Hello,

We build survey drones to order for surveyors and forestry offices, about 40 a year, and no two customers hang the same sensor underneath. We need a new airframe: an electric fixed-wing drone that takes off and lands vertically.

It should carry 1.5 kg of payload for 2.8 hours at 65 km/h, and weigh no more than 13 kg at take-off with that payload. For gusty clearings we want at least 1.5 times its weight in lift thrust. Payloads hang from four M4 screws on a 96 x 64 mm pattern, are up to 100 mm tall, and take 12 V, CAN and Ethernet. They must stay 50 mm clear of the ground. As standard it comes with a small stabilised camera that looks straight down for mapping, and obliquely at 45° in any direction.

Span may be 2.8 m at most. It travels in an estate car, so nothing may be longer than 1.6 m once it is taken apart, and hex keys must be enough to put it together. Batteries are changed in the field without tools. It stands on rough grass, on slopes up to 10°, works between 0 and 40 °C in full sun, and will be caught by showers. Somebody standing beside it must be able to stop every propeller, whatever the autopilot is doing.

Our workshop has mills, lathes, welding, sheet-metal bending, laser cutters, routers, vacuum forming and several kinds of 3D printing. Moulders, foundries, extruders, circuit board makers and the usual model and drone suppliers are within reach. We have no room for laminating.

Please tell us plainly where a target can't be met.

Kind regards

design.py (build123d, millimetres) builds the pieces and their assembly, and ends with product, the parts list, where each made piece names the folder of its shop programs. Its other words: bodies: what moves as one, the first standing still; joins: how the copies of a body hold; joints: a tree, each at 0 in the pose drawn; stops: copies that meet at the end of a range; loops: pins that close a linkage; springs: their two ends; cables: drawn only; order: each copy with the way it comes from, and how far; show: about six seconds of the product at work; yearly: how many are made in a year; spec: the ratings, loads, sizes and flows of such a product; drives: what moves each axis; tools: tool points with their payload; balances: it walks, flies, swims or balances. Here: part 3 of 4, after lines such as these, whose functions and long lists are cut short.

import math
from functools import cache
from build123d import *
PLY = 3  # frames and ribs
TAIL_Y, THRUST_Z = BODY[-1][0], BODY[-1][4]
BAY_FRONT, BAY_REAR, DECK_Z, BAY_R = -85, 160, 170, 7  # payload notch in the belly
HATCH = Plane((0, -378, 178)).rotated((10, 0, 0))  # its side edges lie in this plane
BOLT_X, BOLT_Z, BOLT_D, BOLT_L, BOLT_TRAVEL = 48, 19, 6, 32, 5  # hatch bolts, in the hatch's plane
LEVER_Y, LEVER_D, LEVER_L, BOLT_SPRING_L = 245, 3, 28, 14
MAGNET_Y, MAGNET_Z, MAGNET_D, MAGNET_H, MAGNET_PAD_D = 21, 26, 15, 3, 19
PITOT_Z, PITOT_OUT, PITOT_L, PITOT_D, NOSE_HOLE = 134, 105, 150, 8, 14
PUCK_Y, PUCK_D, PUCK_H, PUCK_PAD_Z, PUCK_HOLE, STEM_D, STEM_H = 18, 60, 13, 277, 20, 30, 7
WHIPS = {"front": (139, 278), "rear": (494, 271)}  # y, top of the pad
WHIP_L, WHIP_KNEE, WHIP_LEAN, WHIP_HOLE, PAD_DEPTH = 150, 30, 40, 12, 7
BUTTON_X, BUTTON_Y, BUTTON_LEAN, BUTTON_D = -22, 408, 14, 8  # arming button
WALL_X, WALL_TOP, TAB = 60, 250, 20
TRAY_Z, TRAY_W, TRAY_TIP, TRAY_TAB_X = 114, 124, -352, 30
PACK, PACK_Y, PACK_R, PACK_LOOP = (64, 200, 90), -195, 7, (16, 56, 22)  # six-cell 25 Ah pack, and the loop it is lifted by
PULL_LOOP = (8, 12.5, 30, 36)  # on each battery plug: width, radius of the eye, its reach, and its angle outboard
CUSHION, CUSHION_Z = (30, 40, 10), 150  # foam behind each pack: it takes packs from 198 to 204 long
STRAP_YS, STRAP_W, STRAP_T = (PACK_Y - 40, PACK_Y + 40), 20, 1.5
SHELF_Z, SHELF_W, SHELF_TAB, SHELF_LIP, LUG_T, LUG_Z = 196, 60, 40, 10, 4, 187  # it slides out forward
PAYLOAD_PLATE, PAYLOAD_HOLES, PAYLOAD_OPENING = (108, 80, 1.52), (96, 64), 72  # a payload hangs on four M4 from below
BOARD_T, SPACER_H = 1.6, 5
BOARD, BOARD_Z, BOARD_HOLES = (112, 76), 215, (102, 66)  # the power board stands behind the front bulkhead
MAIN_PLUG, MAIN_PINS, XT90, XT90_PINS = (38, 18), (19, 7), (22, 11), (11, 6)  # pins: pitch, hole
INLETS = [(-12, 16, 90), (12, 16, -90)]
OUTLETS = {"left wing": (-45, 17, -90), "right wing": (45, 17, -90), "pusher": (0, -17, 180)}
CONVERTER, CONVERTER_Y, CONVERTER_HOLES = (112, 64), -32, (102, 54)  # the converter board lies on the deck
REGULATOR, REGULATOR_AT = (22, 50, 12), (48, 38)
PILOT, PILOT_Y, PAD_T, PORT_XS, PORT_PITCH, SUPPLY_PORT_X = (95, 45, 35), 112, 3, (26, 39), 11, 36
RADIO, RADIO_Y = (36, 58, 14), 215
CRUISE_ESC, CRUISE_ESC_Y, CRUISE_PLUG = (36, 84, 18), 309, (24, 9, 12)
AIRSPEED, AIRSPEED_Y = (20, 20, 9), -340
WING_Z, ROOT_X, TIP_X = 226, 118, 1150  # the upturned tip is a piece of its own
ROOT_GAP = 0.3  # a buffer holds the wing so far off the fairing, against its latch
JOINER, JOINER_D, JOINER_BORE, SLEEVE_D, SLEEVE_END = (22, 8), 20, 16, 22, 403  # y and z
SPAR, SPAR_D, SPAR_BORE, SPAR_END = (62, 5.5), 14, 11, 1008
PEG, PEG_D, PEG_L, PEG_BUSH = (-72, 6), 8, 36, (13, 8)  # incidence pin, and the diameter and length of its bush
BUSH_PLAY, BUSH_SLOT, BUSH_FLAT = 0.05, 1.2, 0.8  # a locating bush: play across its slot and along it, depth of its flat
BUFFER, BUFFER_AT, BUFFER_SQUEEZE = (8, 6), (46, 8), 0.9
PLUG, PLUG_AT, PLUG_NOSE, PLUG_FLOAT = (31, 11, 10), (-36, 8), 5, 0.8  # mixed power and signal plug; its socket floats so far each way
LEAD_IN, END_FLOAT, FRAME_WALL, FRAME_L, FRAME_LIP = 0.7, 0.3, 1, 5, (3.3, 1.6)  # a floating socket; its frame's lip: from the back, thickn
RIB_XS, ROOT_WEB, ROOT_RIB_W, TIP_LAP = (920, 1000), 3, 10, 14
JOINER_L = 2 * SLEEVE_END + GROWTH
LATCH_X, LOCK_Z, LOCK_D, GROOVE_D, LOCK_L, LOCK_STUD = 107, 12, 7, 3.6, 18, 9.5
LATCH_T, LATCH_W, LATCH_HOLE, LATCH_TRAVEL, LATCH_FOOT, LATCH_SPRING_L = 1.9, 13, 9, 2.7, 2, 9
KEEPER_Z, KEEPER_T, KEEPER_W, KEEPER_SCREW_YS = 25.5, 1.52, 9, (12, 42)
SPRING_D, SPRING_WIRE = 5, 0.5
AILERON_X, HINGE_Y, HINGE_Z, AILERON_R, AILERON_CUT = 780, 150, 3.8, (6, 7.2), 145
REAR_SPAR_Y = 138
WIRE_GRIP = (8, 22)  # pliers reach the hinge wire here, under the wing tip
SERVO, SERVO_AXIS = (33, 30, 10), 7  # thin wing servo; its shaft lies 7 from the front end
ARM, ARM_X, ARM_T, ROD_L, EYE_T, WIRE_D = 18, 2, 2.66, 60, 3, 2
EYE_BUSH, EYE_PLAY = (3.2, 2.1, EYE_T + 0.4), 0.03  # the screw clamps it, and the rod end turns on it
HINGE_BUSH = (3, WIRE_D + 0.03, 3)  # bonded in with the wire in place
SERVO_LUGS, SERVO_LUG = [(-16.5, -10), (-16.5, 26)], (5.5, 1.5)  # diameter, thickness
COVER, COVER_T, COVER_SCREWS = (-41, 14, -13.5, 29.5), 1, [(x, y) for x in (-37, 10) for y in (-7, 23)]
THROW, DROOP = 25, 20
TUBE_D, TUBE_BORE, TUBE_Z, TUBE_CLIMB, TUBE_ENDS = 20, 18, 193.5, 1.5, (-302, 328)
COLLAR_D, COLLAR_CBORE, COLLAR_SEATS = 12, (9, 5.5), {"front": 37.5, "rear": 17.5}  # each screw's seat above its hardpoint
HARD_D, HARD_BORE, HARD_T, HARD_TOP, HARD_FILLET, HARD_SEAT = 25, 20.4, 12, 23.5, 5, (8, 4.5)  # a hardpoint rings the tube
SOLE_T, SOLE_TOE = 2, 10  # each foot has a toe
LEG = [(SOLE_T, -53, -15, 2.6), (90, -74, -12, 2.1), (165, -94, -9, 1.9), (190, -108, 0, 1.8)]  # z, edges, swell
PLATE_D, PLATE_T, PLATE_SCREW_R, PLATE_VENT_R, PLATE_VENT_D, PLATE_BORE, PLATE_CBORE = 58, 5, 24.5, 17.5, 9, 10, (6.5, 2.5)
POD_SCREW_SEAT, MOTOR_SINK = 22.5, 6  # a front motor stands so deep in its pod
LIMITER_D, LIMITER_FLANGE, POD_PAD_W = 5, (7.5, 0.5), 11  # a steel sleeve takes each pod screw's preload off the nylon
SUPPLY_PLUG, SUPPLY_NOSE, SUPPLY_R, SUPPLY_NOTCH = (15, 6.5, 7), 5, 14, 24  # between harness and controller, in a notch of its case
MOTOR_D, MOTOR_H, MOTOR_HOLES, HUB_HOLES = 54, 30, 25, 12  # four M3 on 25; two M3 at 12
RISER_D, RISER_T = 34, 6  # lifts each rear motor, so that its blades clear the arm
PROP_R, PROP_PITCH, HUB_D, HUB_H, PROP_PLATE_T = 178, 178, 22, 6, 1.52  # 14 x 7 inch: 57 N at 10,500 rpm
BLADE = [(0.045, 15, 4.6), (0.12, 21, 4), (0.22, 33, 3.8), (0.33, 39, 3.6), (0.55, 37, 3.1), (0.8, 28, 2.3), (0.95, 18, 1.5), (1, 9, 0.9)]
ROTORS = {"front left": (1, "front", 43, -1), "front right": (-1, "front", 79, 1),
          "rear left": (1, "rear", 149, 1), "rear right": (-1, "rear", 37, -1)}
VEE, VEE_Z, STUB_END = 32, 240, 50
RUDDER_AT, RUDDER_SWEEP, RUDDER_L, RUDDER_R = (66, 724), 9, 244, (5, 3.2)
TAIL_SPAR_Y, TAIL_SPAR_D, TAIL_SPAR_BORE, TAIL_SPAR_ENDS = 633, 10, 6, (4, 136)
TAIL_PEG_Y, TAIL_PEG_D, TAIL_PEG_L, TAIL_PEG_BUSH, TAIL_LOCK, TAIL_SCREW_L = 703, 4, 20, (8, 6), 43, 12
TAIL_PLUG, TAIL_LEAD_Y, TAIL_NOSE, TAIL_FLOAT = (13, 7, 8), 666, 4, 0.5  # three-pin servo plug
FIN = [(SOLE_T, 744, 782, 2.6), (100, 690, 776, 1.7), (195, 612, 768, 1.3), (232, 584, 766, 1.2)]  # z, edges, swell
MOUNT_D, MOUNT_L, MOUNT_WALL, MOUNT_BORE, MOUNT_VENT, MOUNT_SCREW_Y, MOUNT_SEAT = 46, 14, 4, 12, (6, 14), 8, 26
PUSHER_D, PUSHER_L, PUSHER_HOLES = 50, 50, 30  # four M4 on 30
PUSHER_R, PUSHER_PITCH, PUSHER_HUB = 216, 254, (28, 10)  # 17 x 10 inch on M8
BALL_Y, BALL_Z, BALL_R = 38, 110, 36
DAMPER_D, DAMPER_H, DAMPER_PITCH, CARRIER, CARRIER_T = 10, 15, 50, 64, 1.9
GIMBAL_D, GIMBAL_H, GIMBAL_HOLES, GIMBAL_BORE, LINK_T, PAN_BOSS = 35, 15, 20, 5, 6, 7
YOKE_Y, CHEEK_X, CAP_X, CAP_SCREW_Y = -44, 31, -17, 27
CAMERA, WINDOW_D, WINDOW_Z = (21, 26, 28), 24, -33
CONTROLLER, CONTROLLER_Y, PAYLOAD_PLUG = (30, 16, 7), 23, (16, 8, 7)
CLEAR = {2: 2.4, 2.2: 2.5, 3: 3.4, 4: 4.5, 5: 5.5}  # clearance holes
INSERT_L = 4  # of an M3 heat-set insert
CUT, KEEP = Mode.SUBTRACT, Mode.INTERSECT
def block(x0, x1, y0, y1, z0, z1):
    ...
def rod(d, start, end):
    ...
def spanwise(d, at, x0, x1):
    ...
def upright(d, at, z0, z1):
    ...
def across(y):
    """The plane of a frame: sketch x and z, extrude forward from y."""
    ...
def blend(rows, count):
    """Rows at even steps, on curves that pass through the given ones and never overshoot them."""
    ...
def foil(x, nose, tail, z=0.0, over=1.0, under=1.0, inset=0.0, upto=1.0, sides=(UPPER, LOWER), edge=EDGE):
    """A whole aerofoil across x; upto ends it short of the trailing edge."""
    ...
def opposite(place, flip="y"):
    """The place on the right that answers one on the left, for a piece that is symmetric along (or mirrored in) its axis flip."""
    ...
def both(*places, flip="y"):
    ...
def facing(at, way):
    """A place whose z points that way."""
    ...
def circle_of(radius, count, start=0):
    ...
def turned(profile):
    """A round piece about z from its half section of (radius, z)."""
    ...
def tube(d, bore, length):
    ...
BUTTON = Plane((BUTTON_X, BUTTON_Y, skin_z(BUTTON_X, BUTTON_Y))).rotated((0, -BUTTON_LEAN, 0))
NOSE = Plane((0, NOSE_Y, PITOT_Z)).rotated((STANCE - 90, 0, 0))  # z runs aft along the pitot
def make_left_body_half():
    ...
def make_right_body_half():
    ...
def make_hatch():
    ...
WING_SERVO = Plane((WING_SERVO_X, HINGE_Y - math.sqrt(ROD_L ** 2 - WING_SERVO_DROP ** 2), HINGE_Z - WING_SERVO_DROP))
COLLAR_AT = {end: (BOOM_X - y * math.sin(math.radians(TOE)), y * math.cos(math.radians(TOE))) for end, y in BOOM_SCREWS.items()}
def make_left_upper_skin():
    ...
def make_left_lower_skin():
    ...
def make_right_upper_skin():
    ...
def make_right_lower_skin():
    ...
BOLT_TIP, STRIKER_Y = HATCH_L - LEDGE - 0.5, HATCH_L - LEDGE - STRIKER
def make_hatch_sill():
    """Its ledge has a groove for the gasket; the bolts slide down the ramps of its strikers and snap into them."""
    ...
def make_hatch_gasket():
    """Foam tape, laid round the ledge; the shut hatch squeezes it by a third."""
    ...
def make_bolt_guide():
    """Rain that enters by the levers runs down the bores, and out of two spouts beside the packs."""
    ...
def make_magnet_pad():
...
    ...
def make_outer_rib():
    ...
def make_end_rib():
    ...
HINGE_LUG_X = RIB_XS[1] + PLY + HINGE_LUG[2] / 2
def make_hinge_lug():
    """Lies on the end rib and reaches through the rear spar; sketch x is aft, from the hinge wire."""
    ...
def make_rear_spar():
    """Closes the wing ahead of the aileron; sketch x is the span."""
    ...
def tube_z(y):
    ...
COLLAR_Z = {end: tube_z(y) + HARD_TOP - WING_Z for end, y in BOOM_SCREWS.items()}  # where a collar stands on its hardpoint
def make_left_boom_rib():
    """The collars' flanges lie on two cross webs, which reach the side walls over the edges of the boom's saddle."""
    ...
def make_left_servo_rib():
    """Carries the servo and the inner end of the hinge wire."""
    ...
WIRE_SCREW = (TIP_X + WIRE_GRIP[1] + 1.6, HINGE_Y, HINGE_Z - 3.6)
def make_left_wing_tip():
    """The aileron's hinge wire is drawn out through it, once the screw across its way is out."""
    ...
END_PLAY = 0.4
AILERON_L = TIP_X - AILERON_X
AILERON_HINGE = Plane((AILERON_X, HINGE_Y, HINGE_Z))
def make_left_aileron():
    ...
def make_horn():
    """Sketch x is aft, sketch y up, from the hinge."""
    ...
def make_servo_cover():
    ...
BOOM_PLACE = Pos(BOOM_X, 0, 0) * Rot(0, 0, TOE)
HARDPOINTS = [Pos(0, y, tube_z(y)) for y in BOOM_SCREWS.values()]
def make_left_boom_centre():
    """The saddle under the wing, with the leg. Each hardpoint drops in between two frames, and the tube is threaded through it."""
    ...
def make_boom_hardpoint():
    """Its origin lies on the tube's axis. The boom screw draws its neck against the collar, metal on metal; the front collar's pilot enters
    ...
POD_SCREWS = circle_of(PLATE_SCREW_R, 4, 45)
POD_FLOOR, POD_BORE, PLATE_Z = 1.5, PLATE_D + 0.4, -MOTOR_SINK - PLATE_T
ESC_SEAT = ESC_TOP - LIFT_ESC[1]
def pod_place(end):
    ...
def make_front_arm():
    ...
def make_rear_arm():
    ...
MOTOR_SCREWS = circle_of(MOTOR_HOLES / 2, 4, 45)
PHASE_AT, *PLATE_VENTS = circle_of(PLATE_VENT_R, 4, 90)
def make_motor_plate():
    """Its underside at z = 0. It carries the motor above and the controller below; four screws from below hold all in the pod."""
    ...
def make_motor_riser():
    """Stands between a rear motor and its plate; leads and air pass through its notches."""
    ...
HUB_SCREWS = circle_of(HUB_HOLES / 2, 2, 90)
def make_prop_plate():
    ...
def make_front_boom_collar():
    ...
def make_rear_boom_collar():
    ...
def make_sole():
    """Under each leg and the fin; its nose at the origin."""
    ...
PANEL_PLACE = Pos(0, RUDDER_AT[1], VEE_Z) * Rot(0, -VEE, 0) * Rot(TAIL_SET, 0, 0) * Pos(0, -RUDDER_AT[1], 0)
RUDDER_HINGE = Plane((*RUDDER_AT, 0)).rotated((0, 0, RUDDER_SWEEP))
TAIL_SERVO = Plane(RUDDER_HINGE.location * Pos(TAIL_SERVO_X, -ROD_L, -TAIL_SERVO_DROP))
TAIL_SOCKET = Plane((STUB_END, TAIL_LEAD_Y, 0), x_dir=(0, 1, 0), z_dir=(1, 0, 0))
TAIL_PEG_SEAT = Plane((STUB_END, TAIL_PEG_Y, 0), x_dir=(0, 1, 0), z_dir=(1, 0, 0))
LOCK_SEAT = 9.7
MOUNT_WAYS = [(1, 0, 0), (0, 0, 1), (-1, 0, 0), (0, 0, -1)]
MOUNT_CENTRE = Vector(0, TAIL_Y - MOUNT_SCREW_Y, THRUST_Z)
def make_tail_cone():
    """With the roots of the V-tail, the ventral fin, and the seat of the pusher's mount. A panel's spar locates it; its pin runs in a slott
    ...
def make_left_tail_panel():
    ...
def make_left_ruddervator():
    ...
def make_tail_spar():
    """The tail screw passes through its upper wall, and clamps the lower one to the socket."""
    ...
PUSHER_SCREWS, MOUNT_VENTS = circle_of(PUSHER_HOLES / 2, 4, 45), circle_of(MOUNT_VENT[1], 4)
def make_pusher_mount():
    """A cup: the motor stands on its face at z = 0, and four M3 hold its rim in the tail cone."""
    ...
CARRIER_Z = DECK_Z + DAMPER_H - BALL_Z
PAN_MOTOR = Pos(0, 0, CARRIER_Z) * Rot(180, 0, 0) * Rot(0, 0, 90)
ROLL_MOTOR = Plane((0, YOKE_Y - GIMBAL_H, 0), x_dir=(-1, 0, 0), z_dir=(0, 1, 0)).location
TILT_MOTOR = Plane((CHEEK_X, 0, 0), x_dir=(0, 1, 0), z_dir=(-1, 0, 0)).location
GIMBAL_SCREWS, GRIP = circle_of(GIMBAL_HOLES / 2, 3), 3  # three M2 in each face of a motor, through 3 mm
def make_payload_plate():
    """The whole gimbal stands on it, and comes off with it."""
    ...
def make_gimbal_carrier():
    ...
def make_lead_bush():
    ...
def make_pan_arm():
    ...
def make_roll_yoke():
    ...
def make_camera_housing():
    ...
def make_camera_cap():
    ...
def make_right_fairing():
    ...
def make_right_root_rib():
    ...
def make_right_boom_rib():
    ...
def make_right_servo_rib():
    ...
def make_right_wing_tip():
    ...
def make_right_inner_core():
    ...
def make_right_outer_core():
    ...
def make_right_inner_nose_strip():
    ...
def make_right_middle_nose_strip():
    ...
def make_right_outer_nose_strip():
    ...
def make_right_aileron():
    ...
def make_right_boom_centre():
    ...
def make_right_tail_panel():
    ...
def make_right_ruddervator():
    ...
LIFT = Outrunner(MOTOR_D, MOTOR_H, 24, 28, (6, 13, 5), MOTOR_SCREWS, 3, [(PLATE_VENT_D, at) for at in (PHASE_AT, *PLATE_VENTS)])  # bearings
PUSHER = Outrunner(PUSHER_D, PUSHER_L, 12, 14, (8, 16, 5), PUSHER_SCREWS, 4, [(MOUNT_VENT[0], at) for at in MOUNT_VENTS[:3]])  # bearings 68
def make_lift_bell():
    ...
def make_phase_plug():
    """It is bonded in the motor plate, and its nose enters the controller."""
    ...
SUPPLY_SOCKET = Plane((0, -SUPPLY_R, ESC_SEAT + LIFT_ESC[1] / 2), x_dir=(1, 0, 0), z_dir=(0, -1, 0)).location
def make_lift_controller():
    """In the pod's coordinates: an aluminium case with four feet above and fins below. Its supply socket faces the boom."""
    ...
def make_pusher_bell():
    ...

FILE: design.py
def propeller(radius, pitch, hub, turn, holes, slim=1.0):
    """Two blades along x on a hub that stands on z = 0; turn 1 pulls toward +z when it runs anticlockwise."""
    sections = []
    for share, chord, thick in blend([(100 * share, chord, thick) for share, chord, thick in BLADE], 12):
        r, chord = share * radius / 100, chord * slim
        angle = math.atan(pitch / (2 * math.pi * r)) * min(1, (r - 6) / 36)
        shape = foil(r, -0.45 * chord, 0.55 * chord, -thick / 4, *[thick / chord / 0.133] * 2, edge=0.4)
        sections.append(shape.rotate(Axis.X, -math.degrees(angle)).moved(Pos(0, 0, hub[1] / 2 + min(1.5, (r - 8) / 12))))
    wing = Solid.make_loft(sections)
    wing = wing.mirror(Plane.XZ) if turn > 0 else wing
    with BuildPart() as prop:
        add([upright(hub[0], (0, 0), 0, hub[1]), wing, wing.rotate(Axis.Z, 180)])
        add([upright(hub[0] - 0.5, (0, 0), -5, 0), upright(hub[0] - 0.5, (0, 0), hub[1], 20), *[upright(d, at, 0, 20) for d, at in holes]], mode=CUT)
    return prop.part


def make_lift_propeller(turn):
    return propeller(PROP_R, PROP_PITCH, (HUB_D, HUB_H), turn, [(4.05, (0, 0)), *((3.2, at) for at in HUB_SCREWS)])


def make_pusher_propeller():
    return propeller(PUSHER_R, PUSHER_PITCH, PUSHER_HUB, -1, [(8.05, (0, 0))], 0.85)


def case(size, radius=2.0, ribs=0):
    """The housing of a bought unit, standing on z = 0; ribs are cooling grooves in its top."""
    with BuildPart() as unit:
        Box(*size, align=(Align.CENTER, Align.CENTER, Align.MIN))
        fillet(unit.edges().filter_by(Axis.Y if size[2] > 50 else Axis.Z), radius)
        if ribs:
            with Locations((0, 0, size[2])), GridLocations(size[0] / (ribs + 1), 0, ribs, 1):
                Box(2, size[1] - 16, 6, mode=CUT)
    return unit.part


def make_autopilot():
    """A cube of inertial sensors on its carrier, which has two rows of sockets along each side, and two supply inlets in front."""
    with BuildPart() as pilot:
        add([case((*PILOT[:2], 17), 4), case((38, 38, PILOT[2]), 5)])
        with Locations(*[(x, 0, 17) for x in (*PORT_XS, *(-x for x in PORT_XS))]), GridLocations(0, PORT_PITCH, 1, 3):
            Box(10, 6, 8, mode=CUT)
        with Locations(*[(s * SUPPLY_PORT_X, -PILOT[1] / 2, 8) for s in (1, -1)]):
            Box(10, 8, 5, mode=CUT)
    return pilot.part


def make_airspeed_sensor():
    with BuildPart() as sensor:
        add(case(AIRSPEED, 1))
        add([rod(2.4, (x, 0, 6), (x, -AIRSPEED[1] / 2 - 5, 6)) for x in (3, -3)])
    return sensor.part


def make_pitot():
    with BuildPart() as pitot:
        add(turned([(0.75, 0), (2.2, 0.8), (3.2, 4), (3.4, 12), (3.4, 70), (PITOT_D / 2, 80), (PITOT_D / 2, PITOT_L), (0, PITOT_L), (0, 10), (0.75, 10)]))
        add([upright(2.4, (x, 0), PITOT_L, PITOT_L + 6) for x in (2.2, -2.2)])
    return pitot.part


PUCK_STUD = STEM_H + PAD_DEPTH + 7


def make_puck():
    r = PUCK_D / 2
    with BuildPart() as puck:
        with BuildSketch(Plane.XZ):
            with BuildLine():
                Polyline((0, PUCK_H), (0, -PUCK_STUD), (5, -PUCK_STUD), (5, 0), (r - 7, 0))
                ThreePointArc((r - 7, 0), (r, 6), (r - 3, PUCK_H - 2))
                RadiusArc((r - 3, PUCK_H - 2), (0, PUCK_H), -185)
            make_face()
        revolve(axis=Axis.Z)
    return puck.part


SMA_D, SMA_L, SMA_NUT = 6.35, 8.5, (8, 1.7)  # 1/4-36 thread


def make_sma_socket():
    return turned([(0, -PAD_DEPTH - 8), (2, -PAD_DEPTH - 8), (2, -PAD_DEPTH - 2), (4.5, -PAD_DEPTH - 2), (4.5, -PAD_DEPTH), (SMA_D / 2, -PAD_DEPTH), (SMA_D / 2, SMA_L), (0, SMA_L)])


def make_whip():
    knee = Pos(0, 0, WHIP_KNEE) * Rot(-WHIP_LEAN, 0, 0)
    with BuildPart() as whip:
        add(turned([(SMA_D / 2, 0), (5.2, 0), (5.6, 2), (5.6, WHIP_KNEE), (0, WHIP_KNEE), (0, SMA_L - 1), (SMA_D / 2, SMA_L - 1)]))
        add(knee * spanwise(12.4, (0, 0), -5, 5))
        add(knee * turned([(0, 0), (4.8, 0), (5.8, 12), (5.8, 70), (3.2, WHIP_L - 3), (2, WHIP_L), (0, WHIP_L)]))
    return whip.part


def make_arming_button():
    return turned([(0, -12), (BUTTON_D / 2, -12), (BUTTON_D / 2, 0.15), (5, 0.15), (5, 1.4), (2.8, 1.4), (2.8, 2.6), (0, 3)])


def plug(size, nose, lead_in=0.5):
    """The body above z = 0, the keyed nose below."""
    with BuildPart() as half:
        add(case(size, 1))
        with BuildSketch():
            Trapezoid(size[0] - 3, size[1] - 3, 80)
        extrude(amount=-nose)
        chamfer(half.faces().sort_by(Axis.Z)[0].edges(), lead_in)
    return half.part


def socket(size, nose, play=-0.015):
    with BuildPart() as half:
        add(case(size, 1).moved(Pos(0, 0, -size[2])))
        with BuildSketch():
            Trapezoid(size[0] - 3 + 2 * play, size[1] - 3 + 2 * play, 80)
        extrude(amount=-nose - 0.1, mode=CUT)
    return half.part

def floating_socket(size, nose, play):
    """Its waist is caught in the lip of its frame, so that it follows the plug."""
    lip = FRAME_LIP[0] - size[2]
    waist = (lip - FRAME_LIP[1], lip + END_FLOAT)
    with BuildPart() as half:
        add(socket(size, nose, 0.1))
        chamfer(half.faces().sort_by(Axis.Z)[-1].inner_wires().edges(), LEAD_IN)
        add(around(size, 1, *waist) - around(size, -2.5 * play, *waist), mode=CUT)
    return half.part


def socket_frame(size, play):
    back, lip = -size[2], FRAME_LIP[0] - size[2]
    with BuildPart() as frame:
        add(around(size, play + FRAME_WALL, back, back + FRAME_L))
        add([around(size, play, lip, 0), around(size, -1.5 * play, back, 0), around(size, play, back, lip - FRAME_LIP[1])], mode=CUT)
    return frame.part


def locating_bush(size, pin):
    """Its slot lies along the chord: it sets the incidence, and takes up the error of pitch between the pin and the spar."""
    with BuildPart() as bush:
        add(bush_blank(size))
        with BuildSketch():
            SlotOverall(pin + BUSH_SLOT, pin + BUSH_PLAY)
        extrude(amount=-size[1], mode=CUT)
        chamfer(bush.faces().sort_by(Axis.Z)[-1].inner_wires().edges(), LEAD_IN)
    return bush.part


def make_pod_sleeve():
    """As long as the pad is thick with its flange, so that the screw clamps metal only."""
    (d, t), bore, length = LIMITER_FLANGE, CLEAR[3] / 2, POD_SCREW_SEAT + ESC_SEAT
    return turned([(bore, 0), (d / 2, 0), (d / 2, t), (LIMITER_D / 2, t), (LIMITER_D / 2, length), (bore, length)])


def make_plug_loop():
    """Webbing, moulded into the plug's back between its leads; a finger in its eye draws the plug."""
    width, radius, reach, angle = PULL_LOOP
    spread = math.asin(radius / (reach + 4))  # its point lies 4 inside the plug
    with BuildPart() as loop:
        with BuildSketch(Plane.YZ.rotated((angle, 0, 0))):
            for r, mode in ((radius, Mode.ADD), (radius - STRAP_T, CUT)):
                with BuildSketch(mode=mode), Locations((0, reach)):
                    Circle(r)
                    Polygon((0, -r / math.sin(spread)), *[(way * r * math.cos(spread), -r * math.sin(spread)) for way in (1, -1)], align=None)
        extrude(amount=width / 2, both=True)
        split(bisect_by=Plane.XY)
    return loop.part


def make_boom_plug():
    """Its back is closed: the leads leave by both ends, along the boom."""
    with BuildPart() as half:
        add(plug(PLUG, PLUG_NOSE, LEAD_IN))
        with Locations((0, 0, PLUG[2] - 3)), GridLocations(PLUG[0], 0, 2, 1):
            Box(12, PLUG[1] - 1.6, 4, mode=CUT)
    return half.part


def with_socket(unit, place, size, nose):
    """A unit with the keyed mouth for a plug that stands at place."""
    with BuildPart() as housing:
        add(unit)
        with BuildSketch(Plane(place)):
            Trapezoid(size[0] - 3.03, size[1] - 3.03, 80)
        extrude(amount=-nose - 0.1, mode=CUT)
    return housing.part


CRUISE_SOCKET = Plane((0, CRUISE_ESC[1] / 2, CRUISE_ESC[2] / 2), x_dir=(1, 0, 0), z_dir=(0, 1, 0)).location
PAYLOAD_SOCKET = Pos(0, 0, CONTROLLER[2])


def make_cruise_controller():
    return with_socket(case(CRUISE_ESC, 2, 7), CRUISE_SOCKET, CRUISE_PLUG, 7)


def make_gimbal_controller():
    return with_socket(case(CONTROLLER, 1), PAYLOAD_SOCKET, PAYLOAD_PLUG, 4)


def make_battery_loop():
    """Webbing, its ends under the pack's sleeve."""
    width, length, height = PACK_LOOP
    with BuildPart() as loop:
        with BuildSketch(Plane.YZ):
            Ellipse(length / 2, height)
            Ellipse(length / 2 - STRAP_T, height - STRAP_T, mode=CUT)
            Rectangle(length, height, align=(Align.CENTER, Align.MAX), mode=CUT)
        extrude(amount=width / 2, both=True)
    return loop.part


def make_strap():
    w, h = 2 * PACK[0], PACK[2] + PLY
    with BuildPart() as strap:
        with BuildSketch(Plane.XZ):
            for more, mode in ((STRAP_T, Mode.ADD), (0, CUT)):
                with BuildSketch(mode=mode) as loop:
                    with Locations((0, h / 2)):
                        Rectangle(w + 2 * more, h + 2 * more)
                    fillet(loop.vertices().group_by(Axis.Y)[-1], PACK_R + more)
                    fillet(loop.vertices().group_by(Axis.Y)[0], 3 + more)
        extrude(amount=STRAP_W / 2, both=True)
    return strap.part


def make_servo_case():
    width, length, thick = SERVO
    with BuildPart() as servo:
        add(block(-width, 0, -SERVO_AXIS, length - SERVO_AXIS, -thick / 2, thick / 2))
        fillet(servo.edges().filter_by(Axis.Z), 1)
        with BuildSketch():
            with Locations((SERVO_LUGS[0][0], length / 2 - SERVO_AXIS)):
                SlotCenterToCenter(SERVO_LUGS[1][1] - SERVO_LUGS[0][1], SERVO_LUG[0], rotation=90)
            with Locations(*SERVO_LUGS):
                Circle(1.15, mode=CUT)
        extrude(amount=SERVO_LUG[1] / 2, both=True)
        add(spanwise(5.04, (0, 0), -6, 0), mode=CUT)
    return servo.part


def make_servo_arm():
    with BuildPart() as arm:
        with BuildSketch(Plane.YZ.offset(ARM_X)):
            Circle(3.5)
            with Locations((0, -ARM / 2)):
                SlotCenterToCenter(ARM, 5, rotation=90)
            with Locations((0, -ARM)):
                Circle(1, mode=CUT)
        extrude(amount=ARM_T)
        add(spanwise(5, (0, 0), -6, ARM_X))
    return arm.part


def make_pushrod():
    with BuildPart() as link:
        add([rod(WIRE_D, (0, 0, 0), (0, ROD_L, 0)), rod(2.9, (0, 0, 0), (0, 12, 0)), rod(2.9, (0, ROD_L - 12, 0), (0, ROD_L, 0))])
        add([spanwise(5.5, (y, 0), -EYE_T / 2, EYE_T / 2) for y in (0, ROD_L)])
        add([spanwise(EYE_BUSH[0] + EYE_PLAY, (y, 0), -EYE_T, EYE_T) for y in (0, ROD_L)], mode=CUT)
    return link.part


def make_gimbal_stator():
    r = GIMBAL_D / 2
    with BuildPart() as stator:
        add(turned([(3.52, 0), (r, 0), (r, 4), (14, 4), (14, 10.5), (5, 10.5), (5, 10.95), (3.52, 10.95)]))
        add([upright(2, at, 0, 4) for at in GIMBAL_SCREWS], mode=CUT)
    return stator.part


def make_gimbal_rotor():
    r, bore = GIMBAL_D / 2, GIMBAL_BORE / 2
    with BuildPart() as rotor:
        add(turned([(bore, 0.5), (3.5, 0.5), (3.5, 11), (14.5, 11), (14.5, 4.5), (r, 4.5), (r, GIMBAL_H), (bore, GIMBAL_H)]))
        add([upright(2, at, 11.2, GIMBAL_H) for at in GIMBAL_SCREWS], mode=CUT)
    return rotor.part


def make_camera():
    """Looks along -z."""
    with BuildPart() as camera:
        Box(*CAMERA)
        add([upright(15, (0, 0), -22, 0), upright(18, (0, 0), WINDOW_Z + 3.5, -22)])
        add(upright(12, (0, 0), WINDOW_Z, WINDOW_Z + 4.5), mode=CUT)
    return camera.part


DAMPER_HOLE = 4


def make_damper():
    r = DAMPER_D / 2
    return turned([(0, DAMPER_HOLE), (1.5, DAMPER_HOLE), (1.5, 0), (r, 0), (r, 1.5), (r - 1, DAMPER_H / 2), (r, DAMPER_H - 1.5), (r, DAMPER_H), (1.5, DAMPER_H),
                   (1.5, DAMPER_H - DAMPER_HOLE), (0, DAMPER_H - DAMPER_HOLE)])


def make_nut_plate(d):
    return turned([(d / 2, 0), (6, 0), (6, 1), (d / 2 + 1.25, 1), (d / 2 + 1.25, 1.5 * d), (d / 2, 1.5 * d)])


def make_root_buffer():
    """It sticks by its face at z = 0."""
    d, height = BUFFER
    return turned([(0, 0), (0, -height), (0.42 * d, -height), (d / 2, 0)])


def screw(d, length, head_d, head_h, dome=False, tip=None):
    """Its origin lies under the head, and its shank points to -z."""
    point = tip or 0.12 * d
    crown = [(head_d / 2, 0.25 * head_h), (0.42 * head_d, 0.65 * head_h), (0.26 * head_d, head_h)] if dome else [(head_d / 2, 0.9 * head_h), (0.45 * head_d, head_h)]
    with BuildPart() as piece:
        add(turned([(0, -length), (0.1 * d if tip else d / 2 - point, -length), (d / 2, point - length), (d / 2, 0), (head_d / 2, 0), *crown, (0, head_h)]))
        with BuildSketch(Plane.XY.offset(head_h)):
            RegularPolygon(0.33 * d if dome else 0.4 * d, 6, major_radius=False)
        extrude(amount=-0.55 * head_h, mode=CUT)
    return piece.part


def set_screw(d, length):
    """Its origin lies in its top face."""
    with BuildPart() as piece:
        add(turned([(0, -length), (0.38 * d, -length), (d / 2, 0.12 * d - length), (d / 2, 0), (0, 0)]))
        with BuildSketch():
            RegularPolygon(d / 4, 6, major_radius=False)
        extrude(amount=-2, mode=CUT)
    return piece.part


def nut(d, flats, height):
    with BuildPart() as piece:
        with BuildSketch():
            RegularPolygon(flats / 2, 6, major_radius=False)
            Circle(d / 2, mode=CUT)
        extrude(amount=height)
    return piece.part


def lock_nut(d, flats, height, overall):
    with BuildPart() as piece:
        add([nut(d, flats, height), turned([(d / 2, height), (0.47 * flats, height), (0.47 * flats, overall - 0.9), (0.4 * flats, overall), (d / 2, overall)])])
    return piece.part


def dowel(d, length):
    return turned([(0, 0), (0.4 * d, 0), (d / 2, 0.1 * d), (d / 2, length - 0.1 * d), (0.4 * d, length), (0, length)])


def grommet(d, length):
    """Lines a hole of diameter d from z = 0 up; its flange lies below."""
    return turned([(d / 2 - 0.8, -1), (d / 2 + 1, -1), (d / 2 + 1, 0), (d / 2, 0), (d / 2, length), (d / 2 - 0.8, length)])


def insert(d):
    return turned([(d / 2, 0), (d / 2, -INSERT_L), (d / 2 + 0.5, -INSERT_L), (d / 2 + 0.5, 0)])


def make_latch_spring():
    return tube(SPRING_D, SPRING_D - 2 * SPRING_WIRE, LATCH_SPRING_L)


def make_bolt_spring():
    return tube(SPRING_D, SPRING_D - 2 * SPRING_WIRE, BOLT_SPRING_L)


AILERON_WIRE, RUDDER_WIRE = (-5, AILERON_L + WIRE_GRIP[1]), (-15.5, RUDDER_L + 7.5)  # along the hinge


def make_aileron_wire():
    return tube(WIRE_D, 0, AILERON_WIRE[1] - AILERON_WIRE[0])


def make_ruddervator_wire():
    return tube(WIRE_D, 0, RUDDER_WIRE[1] - RUDDER_WIRE[0])


# ======== Where the copies stand; of a pair, the left one comes first

X, Y, Z = Vector(1, 0, 0), Vector(0, 1, 0), Vector(0, 0, 1)
HERE, WING, LID, BALL = Location(), Pos(0, 0, WING_Z), HATCH.location, Pos(0, BALL_Y, BALL_Z)
DECK_TOP = DECK_Z + PLY
BOARD_PLACE = Plane((0, BAY_FRONT + SPACER_H, BOARD_Z), -X, Y).location
CONVERTER_PLACE = Pos(0, CONVERTER_Y, DECK_TOP + SPACER_H)
BOARD_POSTS = [*(BOARD_PLACE * Pos(*at) for at in BOARD_MOUNTS), *(CONVERTER_PLACE * Pos(*at) for at in CONVERTER_MOUNTS)]
PACK_Z = TRAY_Z + PLY
PACKS = [Pos(s * PACK[0] / 2, PACK_Y, PACK_Z) for s in (1, -1)]
MAIN_SOCKET_L, MAIN_PLUG_L, XT90_SOCKET_L, XT90_PLUG_L = 13, 28, 14, 16
BATTERY_PLUGS = [BOARD_PLACE * Pos(x, y, -MAIN_SOCKET_L) * Rot(0, 0, turn) * Rot(180, 0, 0) for x, y, turn in INLETS]
BOARD_PLUGS = [BOARD_PLACE * Pos(x, y, BOARD_T + XT90_SOCKET_L) * Rot(0, 0, turn) for x, y, turn in OUTLETS.values()]
CRUISE_PLACE = Pos(0, CRUISE_ESC_Y, SHELF_Z + PLY)
CONTROLLER_PLACE = BALL * Pos(0, CONTROLLER_Y, CARRIER_Z + CARRIER_T)
PAYLOAD_Z = DECK_Z - PAYLOAD_PLATE[2]
PITOT_PLACE = NOSE.offset(-PITOT_OUT).location
WHIP_PLACES = [Pos(0, y, z) for y, z in WHIPS.values()]
BOLTS = [LID * Plane((s * BOLT_X, BOLT_TIP - BOLT_L, BOLT_Z), Z, Y).location for s in (1, -1)]
LATCH = WING * Pos(LATCH_X, 0, 0)
BOOMS = both(BOOM_PLACE, flip="x")
BOWLS = [BOOMS[side < 0] * pod_place(end) * Rot(0, 0, 180 * (end == "front")) for side, end, _, _ in ROTORS.values()]  # -y toward the boom
PLATES = [place * Pos(0, 0, PLATE_Z) for place in BOWLS]
MOTORS = [place * Pos(0, 0, PLATE_T + RISER_T * (end == "rear")) for place, (_, end, _, _) in zip(PLATES, ROTORS.values())]
BELLS = [place * Rot(0, 0, angle) for place, (_, _, angle, _) in zip(MOTORS, ROTORS.values())]
POD_SEATS = [place * Pos(*at, -POD_SCREW_SEAT) for place in BOWLS for at in POD_SCREWS]
HARNESS_SOCKETS = both(WING * ROOT_PLUG.location, WING * BOOM_PLUG.location, flip="x")
COLLARS = {end: WING * Pos(*at, COLLAR_Z[end]) for end, at in COLLAR_AT.items()}
PUSHER_PLACE = Plane((0, TAIL_Y, THRUST_Z), X, Y).location
PUSHER_BELL = PUSHER_PLACE * Rot(0, 0, VEE)
MOUNT_PLACE = Plane((0, TAIL_Y, THRUST_Z), X, -Y).location
GIMBAL_MOTORS = [BALL * place for place in (PAN_MOTOR, ROLL_MOTOR, TILT_MOTOR)]

# Servo, hinge and deflection of each control surface on the left
LINKAGES = [(WING * WING_SERVO.location, WING * AILERON_HINGE.location, 0),
            (PANEL_PLACE * TAIL_SERVO.location, PANEL_PLACE * RUDDER_HINGE.location, -DROOP)]
EYE_X = ARM_X + ARM_T + EYE_BUSH[2] / 2
SERVOS = [servo for servo, _, _ in LINKAGES]
ARMS = [servo * Rot(angle, 0, 0) for servo, _, angle in LINKAGES]
FLAPS = [hinge * Rot(angle, 0, 0) for _, hinge, angle in LINKAGES]
HORNS = [flap_place * Pos((hinge.inverse() * servo).position.X, 0, 0) for flap_place, (servo, hinge, _) in zip(FLAPS, LINKAGES)]
EYES = [[(place * Pos(EYE_X, 0, -ARM)).position for place in pair] for pair in zip(ARMS, HORNS)]
EYE_PINS = both(*[place * facing((ARM_X + ARM_T, 0, -ARM), X) for pins in zip(ARMS, HORNS) for place in pins])
FLAP_BUSHES = both(*[place * facing((x, 0, 0), X) for place, length in zip(FLAPS, (AILERON_L, RUDDER_L)) for x in (END_PLAY, length - END_PLAY - HINGE_BUSH[2])])
WING_BUSHES = both(*[FLAPS[0] * facing((x, 0, 0), X) for x in (-HINGE_BUSH[2], AILERON_L)])
RODS = [Plane(a, Plane(servo).x_dir, Plane(servo).x_dir.cross(b - a)).location for (a, b), servo in zip(EYES, SERVOS)]

if __name__ == "__main__":
    tapping, m2x5, m2x6 = screw(2.2, 6.5, 4.2, 1.8, True, 1.76), screw(2, 5, 3.8, 2), screw(2, 6, 3.8, 2)
    m3 = {length: screw(3, length, 5.7, 1.65, True) for length in (5, 6, 8, 12, 16)}
    m4x8, m5x50, m5x30 = screw(4, 8, 7, 4), screw(5, 50, 8.5, 5), screw(5, 30, 8.5, 5)
    insert3, nut3, magnet = insert(3), lock_nut(3, 5.5, 2.4, 4), tube(MAGNET_D, 0, MAGNET_H)
    copies = lambda piece, places: [place * piece for place in places]
    pair = lambda piece, place=WING, flip="y": copies(piece, both(place, flip=flip))
    span = lambda at, x: WING * Plane((x, *at), Y, X).location
    assembly = Compound(children=[
        # Body
        HERE * make_left_body_half(),  # Left body half-1
        HERE * make_right_body_half(),  # Right body half-1
        HERE * make_tail_cone(),  # Tail cone-1
        HERE * make_front_keel_strip(),  # Front keel strip-1
        HERE * make_rear_keel_strip(),  # Rear keel strip-1
        HERE * make_front_spine_strip(),  # Front spine strip-1
        HERE * make_rear_spine_strip(),  # Rear spine strip-1
        HERE * make_front_bulkhead(),  # Front bulkhead-1
        HERE * make_rear_bulkhead(),  # Rear bulkhead-1
        HERE * make_tail_frame(),  # Tail frame-1
        HERE * make_nose_frame(),  # Nose frame-1
        HERE * make_tray_frame(),  # Tray frame-1
        *copies(make_side_wall(), [Pos(WALL_X, 0, 0), Pos(-WALL_X - PLY, 0, 0)]),  # Side wall
        Pos(0, 0, TRAY_Z) * make_battery_tray(),  # Battery tray-1
        Pos(0, 0, PACK_Z) * across(STOP_Y).location * make_battery_stop(),  # Battery stop-1
        *pair(make_battery_cushion(), Plane((PACK[0] / 2, BAY_FRONT - PLY, CUSHION_Z), X, -Y).location, "x"),  # Battery cushion
        Pos(0, 0, SHELF_Z) * make_shelf(),  # Shelf-1
        HERE * make_shelf_lug(),  # Shelf lug-1
        facing((0, BAY_REAR + PLY, LUG_Z), Y) * make_nut_plate(3),  # Nut plate-1
        facing((0, BAY_REAR - LUG_T, LUG_Z), -Y) * m3[12],  # Shelf screw-1
        *pair(make_deck_rail(), Pos(RAIL_X, 0, DECK_TOP), "x"),  # Deck rail
        *copies(insert3, [facing((*at, DECK_TOP), -Z) for at in DECK_SCREWS]),  # Deck insert
        span(JOINER, ROOT_GAP - ROOT_X) * tube(SLEEVE_D, JOINER_D + 0.1, 2 * (ROOT_X - ROOT_GAP)),  # Centre sleeve-1
        span(JOINER, -JOINER_L / 2) * tube(JOINER_D, JOINER_BORE, JOINER_L),  # Wing joiner-1
        WING * make_left_fairing(),  # Left fairing-1
        WING * make_right_fairing(),  # Right fairing-1
        *pair(locating_bush(PEG_BUSH, PEG_D), WING * PEG_SEAT.location, "x"),  # Incidence bush
        *pair(make_root_buffer(), WING * facing((BUFFER_X, *BUFFER_AT), -X)),  # Root buffer
        *pair(make_latch_plate(), LATCH * Plane.YZ.location, "x"),  # Latch plate
        *pair(make_latch_spring(), LATCH * Pos(0, 0, SPRING_FLOOR)),  # Latch spring
        *pair(make_latch_keeper(), LATCH * Pos(0, 0, KEEPER_Z), "x"),  # Latch keeper
        *pair(make_latch_button(), LATCH * Pos(0, 0, BUTTON_Z)),  # Latch button
        *copies(tapping, both(*[LATCH * Pos(0, y, KEEPER_Z + KEEPER_T) for y in KEEPER_SCREW_YS])),  # Keeper screw
        # Hatch
        LID * make_hatch(),  # Hatch-1
        LID * make_hatch_sill(),  # Hatch sill-1
        LID * make_hatch_gasket(),  # Hatch gasket-1
        LID * make_bolt_guide(),  # Bolt guide-1
        LID * make_magnet_pad(),  # Magnet pad-1
        *copies(magnet, [LID * Pos(0, MAGNET_Y, z) for z in (MAGNET_Z - MAGNET_H, MAGNET_Z + 0.1)]),  # Hatch magnet
        *copies(make_hatch_bolt(), BOLTS),  # Hatch bolt
        *copies(make_bolt_spring(), [place * Pos(0, 0, -BOLT_SPRING_L) for place in BOLTS]),  # Bolt spring
        *copies(dowel(LEVER_D, LEVER_L), [LID * Pos(s * BOLT_X, LEVER_Y, BOLT_Z - 2.6) for s in (1, -1)]),  # Bolt lever
        # Sensors and antennas
        HERE * make_nose_bush(),  # Nose bush-1
        PITOT_PLACE * make_pitot(),  # Pitot-1
        Pos(0, AIRSPEED_Y, PACK_Z) * make_airspeed_sensor(),  # Airspeed sensor-1
        HERE * make_puck_pad(),  # Puck pad-1
        Pos(0, PUCK_Y, PUCK_PAD_Z) * make_puck_stem(),  # Puck stem-1
        Pos(0, PUCK_Y, PUCK_PAD_Z + STEM_H) * make_puck(),  # GNSS puck-1
        Pos(0, PUCK_Y, PUCK_PAD_Z - PAD_DEPTH - 5) * nut(10, 16, 5),  # Puck nut-1
        HERE * make_front_whip_pad(),  # Front whip pad-1
        HERE * make_rear_whip_pad(),  # Rear whip pad-1
        *copies(make_sma_socket(), WHIP_PLACES),  # Antenna socket
        *copies(nut(SMA_D, *SMA_NUT), WHIP_PLACES),  # Antenna nut
        *copies(make_whip(), [place * Pos(0, 0, SMA_NUT[1]) for place in WHIP_PLACES]),  # Whip
        BUTTON.location * make_arming_button(),  # Arming button-1
        # Supply and avionics
        *copies(case(PACK, PACK_R), PACKS),  # Battery
        *copies(make_battery_loop(), [place * Pos(0, 0, PACK[2]) for place in PACKS]),  # Battery loop
        *copies(make_strap(), [Pos(0, y, TRAY_Z) for y in STRAP_YS]),  # Battery strap
        BOARD_PLACE * make_power_board(),  # Power board-1
        *copies(socket((*MAIN_PLUG, MAIN_SOCKET_L), 11), BATTERY_PLUGS),  # Battery socket
        *copies(plug((*MAIN_PLUG, MAIN_PLUG_L), 11), BATTERY_PLUGS),  # Battery plug
        *copies(make_plug_loop(), [place * Pos(0, 0, MAIN_PLUG_L) for place in BATTERY_PLUGS]),  # Plug loop
        *copies(socket((*XT90, XT90_SOCKET_L), 8), BOARD_PLUGS),  # Power socket
        *copies(plug((*XT90, XT90_PLUG_L), 8), BOARD_PLUGS),  # Power plug
        Pos(0, 0, DECK_Z) * make_deck(),  # Deck-1
        *copies(m3[8], [facing((*at, DECK_Z), -Z) for at in DECK_SCREWS]),  # Deck screw
        CONVERTER_PLACE * make_converter_board(),  # Converter board-1
        *copies(tube(6, 3.2, SPACER_H), [place * Pos(0, 0, -SPACER_H) for place in BOARD_POSTS]),  # Board spacer
        *copies(m3[16], [place * facing((0, 0, -SPACER_H - PLY), -Z) for place in BOARD_POSTS]),  # Board screw
        *copies(nut3, [place * Pos(0, 0, BOARD_T) for place in BOARD_POSTS]),  # Board nut
        Pos(*REGULATOR_AT, DECK_TOP) * case(REGULATOR, 2, 4),  # Servo regulator-1
        Pos(0, PILOT_Y, DECK_TOP) * make_autopilot_pad(),  # Autopilot pad-1
        Pos(0, PILOT_Y, DECK_TOP + PAD_T) * make_autopilot(),  # Autopilot-1
        Pos(0, RADIO_Y, SHELF_Z + PLY) * case(RADIO, 3, 6),  # Radio-1
        CRUISE_PLACE * make_cruise_controller(),  # Cruise controller-1
        CRUISE_PLACE * CRUISE_SOCKET * plug(CRUISE_PLUG, 7),  # Cruise plug-1
        # Pusher
        MOUNT_PLACE * make_pusher_mount(),  # Pusher mount-1
        *copies(m3[8], [facing(MOUNT_CENTRE + Vector(way) * MOUNT_SEAT, way) for way in MOUNT_WAYS]),  # Mount screw
        *copies(m4x8, [MOUNT_PLACE * Pos(*at, MOUNT_WALL) for at in PUSHER_SCREWS]),  # Pusher screw
        *copies(grommet(MOUNT_VENT[0], MOUNT_WALL), [PUSHER_PLACE * Pos(*at, -MOUNT_WALL) for _, at in PUSHER.leads]),  # Pusher grommet
        PUSHER_PLACE * PUSHER.stator(),  # Pusher stator-1
        PUSHER_PLACE * PUSHER.winding(),  # Pusher winding-1
        *copies(PUSHER.bearing(), [PUSHER_PLACE * Pos(0, 0, z) for z in PUSHER.bearing_zs]),  # Pusher bearing
        PUSHER_BELL * make_pusher_bell(),  # Pusher bell-1
        PUSHER_BELL * Pos(0, 0, PUSHER_L + PUSHER_HUB[1]) * Rot(180, 0, 0) * make_pusher_propeller(),  # Pusher propeller-1
        PUSHER_BELL * Pos(0, 0, PUSHER_L + PUSHER_HUB[1]) * tube(16, 8.4, 1.6),  # Pusher washer-1
        PUSHER_BELL * Pos(0, 0, PUSHER_L + PUSHER_HUB[1] + 1.6) * lock_nut(8, 13, 6.8, 9.2),  # Pusher nut-1
        # Wings
        WING * make_left_upper_skin(),  # Left upper skin-1
        WING * make_right_upper_skin(),  # Right upper skin-1
        WING * make_left_lower_skin(),  # Left lower skin-1
        WING * make_right_lower_skin(),  # Right lower skin-1
        WING * make_left_wing_tip(),  # Left wing tip-1
        WING * make_right_wing_tip(),  # Right wing tip-1
        WING * make_left_root_rib(),  # Left root rib-1
        WING * make_right_root_rib(),  # Right root rib-1
        WING * make_left_boom_rib(),  # Left boom rib-1
        WING * make_right_boom_rib(),  # Right boom rib-1
        WING * make_left_servo_rib(),  # Left servo rib-1
        WING * make_right_servo_rib(),  # Right servo rib-1
        WING * make_left_inner_core(),  # Left inner core-1
        WING * make_right_inner_core(),  # Right inner core-1
        WING * make_left_outer_core(),  # Left outer core-1
        WING * make_right_outer_core(),  # Right outer core-1
        WING * make_left_inner_nose_strip(),  # Left inner nose strip-1
        WING * make_right_inner_nose_strip(),  # Right inner nose strip-1
        WING * make_left_middle_nose_strip(),  # Left middle nose strip-1
        WING * make_right_middle_nose_strip(),  # Right middle nose strip-1
        WING * make_left_outer_nose_strip(),  # Left outer nose strip-1
        WING * make_right_outer_nose_strip(),  # Right outer nose strip-1
        *copies(make_outer_rib(), [Pos(x, 0, WING_Z) for x in (RIB_XS[0], -RIB_XS[0] - PLY)]),  # Outer rib
        *copies(make_end_rib(), [Pos(x, 0, WING_Z) for x in (RIB_XS[1], -RIB_XS[1] - PLY)]),  # End rib
        *pair(make_rear_spar(), WING * across(REAR_SPAR_Y + PLY / 2).location, "z"),  # Rear spar
        *pair(make_hinge_lug(), WING * Pos(HINGE_LUG_X, HINGE_Y, HINGE_Z) * Plane.YZ.location, "z"),  # Hinge lug
        *pair(tube(SPAR_D, SPAR_BORE, SPAR_END - ROOT_X - ROOT_WEB), span(SPAR, ROOT_X + ROOT_WEB)),  # Wing spar
        *pair(tube(SLEEVE_D, JOINER_D + 0.1, SLEEVE_END - ROOT_X), span(JOINER, ROOT_X)),  # Wing sleeve
        *pair(dowel(PEG_D, PEG_L), span(PEG, ROOT_X - 14)),  # Incidence pin
        *pair(make_lock_pin(), WING * facing((ROOT_X, 0, LOCK_Z), -X)),  # Lock pin
        *pair(lock_nut(4, 7, 3.2, 5), span((0, LOCK_Z), ROOT_X + ROOT_WEB)),  # Lock nut
        *copies(floating_socket(PLUG, PLUG_NOSE, PLUG_FLOAT), HARNESS_SOCKETS),  # Harness socket
        *copies(socket_frame(PLUG, PLUG_FLOAT), HARNESS_SOCKETS),  # Harness frame
        *pair(plug(PLUG, PLUG_NOSE, LEAD_IN), WING * ROOT_PLUG.location, "x"),  # Harness plug
        *pair(make_boom_plug(), WING * BOOM_PLUG.location, "x"),  # Boom plug
        # Tail panels
        PANEL_PLACE * make_left_tail_panel(),  # Left tail panel-1
        opposite(PANEL_PLACE, "x") * make_right_tail_panel(),  # Right tail panel-1
        *pair(make_tail_spar(), PANEL_PLACE * Pos(0, TAIL_SPAR_Y, 0)),  # Tail spar
        *pair(dowel(TAIL_PEG_D, TAIL_PEG_L), PANEL_PLACE * facing((STUB_END - 9, TAIL_PEG_Y, 0), X)),  # Tail pin
        *pair(locating_bush(TAIL_PEG_BUSH, TAIL_PEG_D), PANEL_PLACE * TAIL_PEG_SEAT.location, "x"),  # Tail bush

        *pair(floating_socket(TAIL_PLUG, TAIL_NOSE, TAIL_FLOAT), PANEL_PLACE * TAIL_SOCKET.location, "x"),  # Tail socket
        *pair(socket_frame(TAIL_PLUG, TAIL_FLOAT), PANEL_PLACE * TAIL_SOCKET.location, "x"),  # Tail socket frame
        *pair(plug(TAIL_PLUG, TAIL_NOSE, LEAD_IN), PANEL_PLACE * TAIL_SOCKET.location, "x"),  # Tail plug
        *pair(insert3, PANEL_PLACE * Pos(TAIL_LOCK, TAIL_SPAR_Y, LOCK_SEAT)),  # Tail insert
        *pair(set_screw(3, TAIL_SCREW_L), PANEL_PLACE * Pos(TAIL_LOCK, TAIL_SPAR_Y, TAIL_SCREW_L - math.sqrt(TAIL_SPAR_BORE ** 2 / 4 - 1.2))),  # Tail screw
        # Control surfaces: left aileron, left ruddervator, right aileron, right ruddervator
        FLAPS[0] * make_left_aileron(),  # Left aileron-1
        opposite(FLAPS[0], "x") * make_right_aileron(),  # Right aileron-1
        FLAPS[1] * make_left_ruddervator(),  # Left ruddervator-1
        opposite(FLAPS[1], "x") * make_right_ruddervator(),  # Right ruddervator-1
        *pair(make_aileron_wire(), FLAPS[0] * facing((AILERON_WIRE[0], 0, 0), X)),  # Aileron wire
        *pair(make_ruddervator_wire(), FLAPS[1] * facing((RUDDER_WIRE[0], 0, 0), X)),  # Ruddervator wire
        *copies(tube(*HINGE_BUSH), [*FLAP_BUSHES, *WING_BUSHES]),  # Hinge bush
        *pair(tapping, WING * facing(WIRE_SCREW, -Z)),  # Wire screw
        *copies(make_horn(), both(*[place * Plane.YZ.offset(ARM_X + ARM_T / 2).location for place in HORNS], flip="z")),  # Horn
        *copies(make_servo_case(), both(*SERVOS, flip="z")),  # Servo
        *copies(tapping, both(*[place * facing((*at, -SERVO_LUG[1] / 2), -Z) for place in SERVOS for at in SERVO_LUGS])),  # Servo screw
        *copies(make_servo_arm(), both(*ARMS)),  # Servo arm
        *copies(make_pushrod(), both(*RODS, flip="x")),  # Pushrod
        *copies(tube(*EYE_BUSH), EYE_PINS),  # Rod end bush
        *copies(m2x6, [place * Pos(0, 0, EYE_BUSH[2]) for place in EYE_PINS]),  # Pushrod screw
        *copies(make_servo_cover(), both(*[place * Pos(0, 0, -(SERVO[2] + COVER_T) / 2) for place in SERVOS], flip="z")),  # Servo cover
        *copies(tapping, both(*[place * facing((*at, -SERVO[2] / 2 - COVER_T), -Z) for place in SERVOS for at in COVER_SCREWS])),  # Cover screw
        # Booms
        BOOMS[0] * make_left_boom_centre(),  # Left boom centre-1
        BOOMS[1] * make_right_boom_centre(),  # Right boom centre-1
        *copies(make_front_arm(), BOOMS),  # Front arm
        *copies(make_rear_arm(), BOOMS),  # Rear arm
        *pair(tube(TUBE_D, TUBE_BORE, TUBE_ENDS[1] - TUBE_ENDS[0]), BOOM_PLACE * Pos(0, TUBE_ENDS[0], tube_z(TUBE_ENDS[0])) * Rot(TUBE_CLIMB - 90, 0, 0)),  # Boom tube
        *copies(make_boom_hardpoint(), [boom * place for boom in BOOMS for place in HARDPOINTS]),  # Boom hardpoint
        *pair(make_front_boom_collar(), COLLARS["front"]),  # Front boom collar
        *pair(make_rear_boom_collar(), COLLARS["rear"]),  # Rear boom collar
        *pair(m5x50, COLLARS["front"] * Pos(0, 0, COLLAR_SEATS["front"])),  # Front boom screw
        *pair(m5x30, COLLARS["rear"] * Pos(0, 0, COLLAR_SEATS["rear"])),  # Rear boom screw
        *copies(make_sole(), [*[place * Pos(0, LEG[0][1] - SOLE_TOE, 0) for place in BOOMS], Pos(0, FIN[0][1] - SOLE_TOE, 0)]),  # Sole
        # Lift drives: front left, front right, rear left, rear right
        *copies(make_motor_plate(), PLATES),  # Motor plate
        *copies(make_motor_riser(), [place * Pos(0, 0, PLATE_T) for place in PLATES[2:]]),  # Motor riser
        *copies(make_pod_sleeve(), POD_SEATS),  # Pod sleeve
        *copies(m3[16], [place * facing((0, 0, 0), -Z) for place in POD_SEATS]),  # Pod screw
        *copies(m3[6], [place * facing((*at, PLATE_CBORE[1]), -Z) for place in PLATES[:2] for at in MOTOR_SCREWS]),  # Motor screw
        *copies(m3[12], [place * facing((*at, PLATE_CBORE[1]), -Z) for place in PLATES[2:] for at in MOTOR_SCREWS]),  # Riser screw
        *copies(make_lift_controller(), BOWLS),  # Lift controller
        *copies(plug(SUPPLY_PLUG, SUPPLY_NOSE), [place * SUPPLY_SOCKET for place in BOWLS]),  # Supply plug
        *copies(make_phase_plug(), [place * Pos(*PHASE_AT, PLATE_Z) for place in BOWLS]),  # Phase plug
        *copies(LIFT.stator(), MOTORS),  # Lift stator
        *copies(LIFT.winding(), MOTORS),  # Lift winding
        *copies(LIFT.bearing(), [place * Pos(0, 0, z) for place in MOTORS for z in LIFT.bearing_zs]),  # Lift bearing
        *copies(make_lift_bell(), BELLS),  # Lift bell
        *copies(make_lift_propeller(-1), [place * Pos(0, 0, MOTOR_H) for place, rotor in zip(BELLS, ROTORS.values()) if rotor[3] < 0]),  # Clockwise propeller
        *copies(make_lift_propeller(1), [place * Pos(0, 0, MOTOR_H) for place, rotor in zip(BELLS, ROTORS.values()) if rotor[3] > 0]),  # Anticlockwise propeller
        *copies(make_prop_plate(), [place * Pos(0, 0, MOTOR_H + HUB_H) for place in BELLS]),  # Prop plate
        *copies(m3[12], [place * Pos(*at, MOTOR_H + HUB_H + PROP_PLATE_T) for place in BELLS for at in HUB_SCREWS]),  # Prop screw
        # Gimbal: pan, roll, tilt
        Pos(0, BALL_Y, PAYLOAD_Z) * make_payload_plate(),  # Payload plate-1
        *copies(make_nut_plate(4), [Pos(*at, DECK_TOP) for at in PAYLOAD_SCREWS]),  # Payload nut
        *copies(screw(4, 12, 7.6, 2.2, True), [facing((*at, PAYLOAD_Z), -Z) for at in PAYLOAD_SCREWS]),  # Payload screw
        *copies(make_damper(), [Pos(*at, DECK_Z) for at in DAMPERS]),  # Damper
        *copies(m3[5], [facing((*at, PAYLOAD_Z), -Z) for at in DAMPERS]),  # Damper screw
        *copies(m3[5], [Pos(*at, BALL_Z + CARRIER_Z + CARRIER_T) for at in DAMPERS]),  # Carrier screw
        BALL * Pos(0, 0, CARRIER_Z) * make_gimbal_carrier(),  # Gimbal carrier-1
        BALL * Pos(0, 0, CARRIER_Z) * make_lead_bush(),  # Lead bush-1
        CONTROLLER_PLACE * make_gimbal_controller(),  # Gimbal controller-1
        CONTROLLER_PLACE * PAYLOAD_SOCKET * plug(PAYLOAD_PLUG, 4),  # Payload plug-1
        *copies(make_gimbal_stator(), GIMBAL_MOTORS),  # Gimbal stator
        *copies(make_gimbal_rotor(), GIMBAL_MOTORS),  # Gimbal rotor
        *copies(m2x5, [GIMBAL_MOTORS[0] * facing((*at, -CARRIER_T), -Z) for at in GIMBAL_SCREWS]),  # Pan screw
        *copies(m2x6, [place * facing((*at, -GRIP), -Z) for place in GIMBAL_MOTORS[1:] for at in GIMBAL_SCREWS]),  # Stator screw
        *copies(m2x6, [place * Pos(*at, GIMBAL_H + GRIP) for place in GIMBAL_MOTORS for at in GIMBAL_SCREWS]),  # Rotor screw
        BALL * make_pan_arm(),  # Pan arm-1
        BALL * make_roll_yoke(),  # Roll yoke-1
        BALL * make_camera_housing(),  # Camera housing-1
        BALL * make_camera_cap(),  # Camera cap-1
        *copies(tapping, [BALL * facing((CAP_X - 2, s * CAP_SCREW_Y, 0), -X) for s in (1, -1)]),  # Cap screw
        BALL * make_camera(),  # Camera-1
        BALL * Pos(0, 0, WINDOW_Z) * tube(WINDOW_D, 0, 1.5),  # Camera window-1
    ])


# ======== The product

WHITE, BLACK, GREY, CARBON = "#f4f4f2 paint", "#18181a paint", "#8b8d90 plastic", "#202124 plastic"


def made(material, finish, *names, **more):
    return {name: {"folder": name.lower().replace(" ", "_"), "material": material, "finish": finish, **more} for name in names}


def sided(*names):
    return [f"{side} {name}" for name in names for side in ("Left", "Right")]


def standard(size, *names):
    return {name: {"bought": size} for name in names}


def bought(what, finish, grams, *threads, **more):
    return {"bought": what, "finish": finish, "grams": grams, **({"threads": list(threads)} if threads else {}), **more}


def thread(d, pitch, start, end, male=False):
    return {"male": male, "d": d, "pitch": pitch, "from": list(start), "to": list(end)}


def tapped(d, pitch, places, z0, z1):
    return [thread(d, pitch, (*at, z0), (*at, z1)) for at in places]


def carbon(d, bore, length):
    size = f"tube {d} x {bore}" if bore else f"rod {d}"
    return bought(f"carbon fibre {size}, {length} long", CARBON, round(math.pi / 4 * (d * d - bore * bore) * length * 0.00155), material="carbon fibre")


LIFT_MOTOR = "brushless outrunner motor 4614, 300 rpm/V, 12S, 1500 W"
PUSHER_MOTOR = "brushless outrunner motor 4125, 230 rpm/V, 12S, 2000 W"
GIMBAL_MOTOR = "gimbal motor 2804 with encoder and hollow shaft, 12 V 10 W"
BATTERY = "lithium-polymer battery 6S 25 Ah, 22.2 V, with lifting loop, balance lead, protection and thermistor"
BATTERY_PLUG = "two-pole anti-spark plug with 8 mm contacts and pull loop, 200 A"
HARNESS_SOCKET, SERVO_SOCKET = "floating blind-mate socket, 2 x 90 A and 5 signal contacts", "floating three-pin servo socket, 5 A"
WING_SERVO_UNIT = "thin wing servo with lugs and aluminium arm, metal gears, 7.4 V 2 A, 1.0 N m"
PIECES = {
    **made("ASA", WHITE, *sided("body half", "upper skin", "lower skin"), "Hatch"),
    **made("PA12", WHITE, *sided("fairing", "wing tip", "aileron", "tail panel", "ruddervator", "boom centre"),
           "Tail cone", "Front arm", "Rear arm", "Puck pad", "Front whip pad", "Rear whip pad"),
    **made("PA12", "white plastic", *sided("root rib", "boom rib", "servo rib"), "Hatch sill", "Bolt guide", "Magnet pad", "Deck rail", "Shelf lug",
           *sided("inner nose strip", "middle nose strip", "outer nose strip"), "Front keel strip", "Rear keel strip", "Front spine strip", "Rear spine strip"),
    **made("foam", "#d9e2e8 foam", *sided("inner core", "outer core")),  # rigid polystyrene foam of 35 kg/m3
    **made("PA12", BLACK, "Nose bush", "Latch button", "Pan arm", "Roll yoke", "Camera housing", "Camera cap"),
    **made("plywood", WHITE, "Front bulkhead", "Rear bulkhead", "Deck"),
    **made("plywood", "plywood", "Tail frame", "Nose frame", "Tray frame", "Side wall", "Battery tray", "Battery stop", "Shelf", "Outer rib", "End rib"),
    **made("ASA", "white plastic", "Servo cover", "Rear spar"),
    **made("rubber EPDM", "#d8d8d6 rubber", "Sole"),
    **made("foam", "black foam", "Autopilot pad", "Battery cushion"),
    **made("aluminium 6061-T6", "black anodised aluminium", "Puck stem", "Motor riser"),
    **made("aluminium 6061-T6", "black anodised aluminium", "Motor plate", threads=tapped(3, 0.5, POD_SCREWS, 0, PLATE_T)),
    **made("aluminium 6061-T6", "black anodised aluminium", "Pusher mount",
           threads=[thread(3, 0.5, (*a, MOUNT_SCREW_Y), (*b, MOUNT_SCREW_Y)) for a, b in zip(circle_of(MOUNT_D / 2, 4), circle_of(MOUNT_D / 2 - MOUNT_WALL, 4))]),
    **made("aluminium 6061-T6", "anodised aluminium", "Front boom collar", "Rear boom collar"),
    **made("aluminium 6061-T6", "anodised aluminium", "Boom hardpoint", threads=tapped(5, 0.8, [(0, 0)], HARD_TOP - HARD_SEAT[1], HARD_BORE / 2)),
    **made("aluminium 5052-H32", "anodised aluminium", "Prop plate", "Gimbal carrier", "Payload plate", "Hinge lug"),
    **made("aluminium 5052-H32", "black anodised aluminium", "Latch keeper"),
    **made("aluminium 5052-H32", "black anodised aluminium", "Horn", threads=tapped(2, 0.4, [(0, -ARM)], -ARM_T / 2, ARM_T / 2)),
    **made("stainless steel 304", "stainless steel", "Latch plate", "Latch spring", "Bolt spring", "Aileron wire", "Ruddervator wire"),
    **made("stainless steel 303", "stainless steel", "Hatch bolt"),
    **made("stainless steel 303", "stainless steel", "Lock pin", threads=[thread(4, 0.7, (0, 0, -LOCK_STUD), (0, 0, -2), True)]),
    **made("FR4", "black", "Power board", "Converter board"),  # both are dipped in conformal lacquer
    "Centre sleeve": carbon(SLEEVE_D, JOINER_D + 0.1, 2 * (ROOT_X - ROOT_GAP)),
    "Wing sleeve": carbon(SLEEVE_D, JOINER_D + 0.1, SLEEVE_END - ROOT_X),
    "Wing joiner": carbon(JOINER_D, JOINER_BORE, JOINER_L),
    "Wing spar": carbon(SPAR_D, SPAR_BORE, SPAR_END - ROOT_X - ROOT_WEB),
    "Incidence pin": bought(f"ground carbon fibre rod {PEG_D} h8, {PEG_L} long", CARBON, 3, material="carbon fibre"),
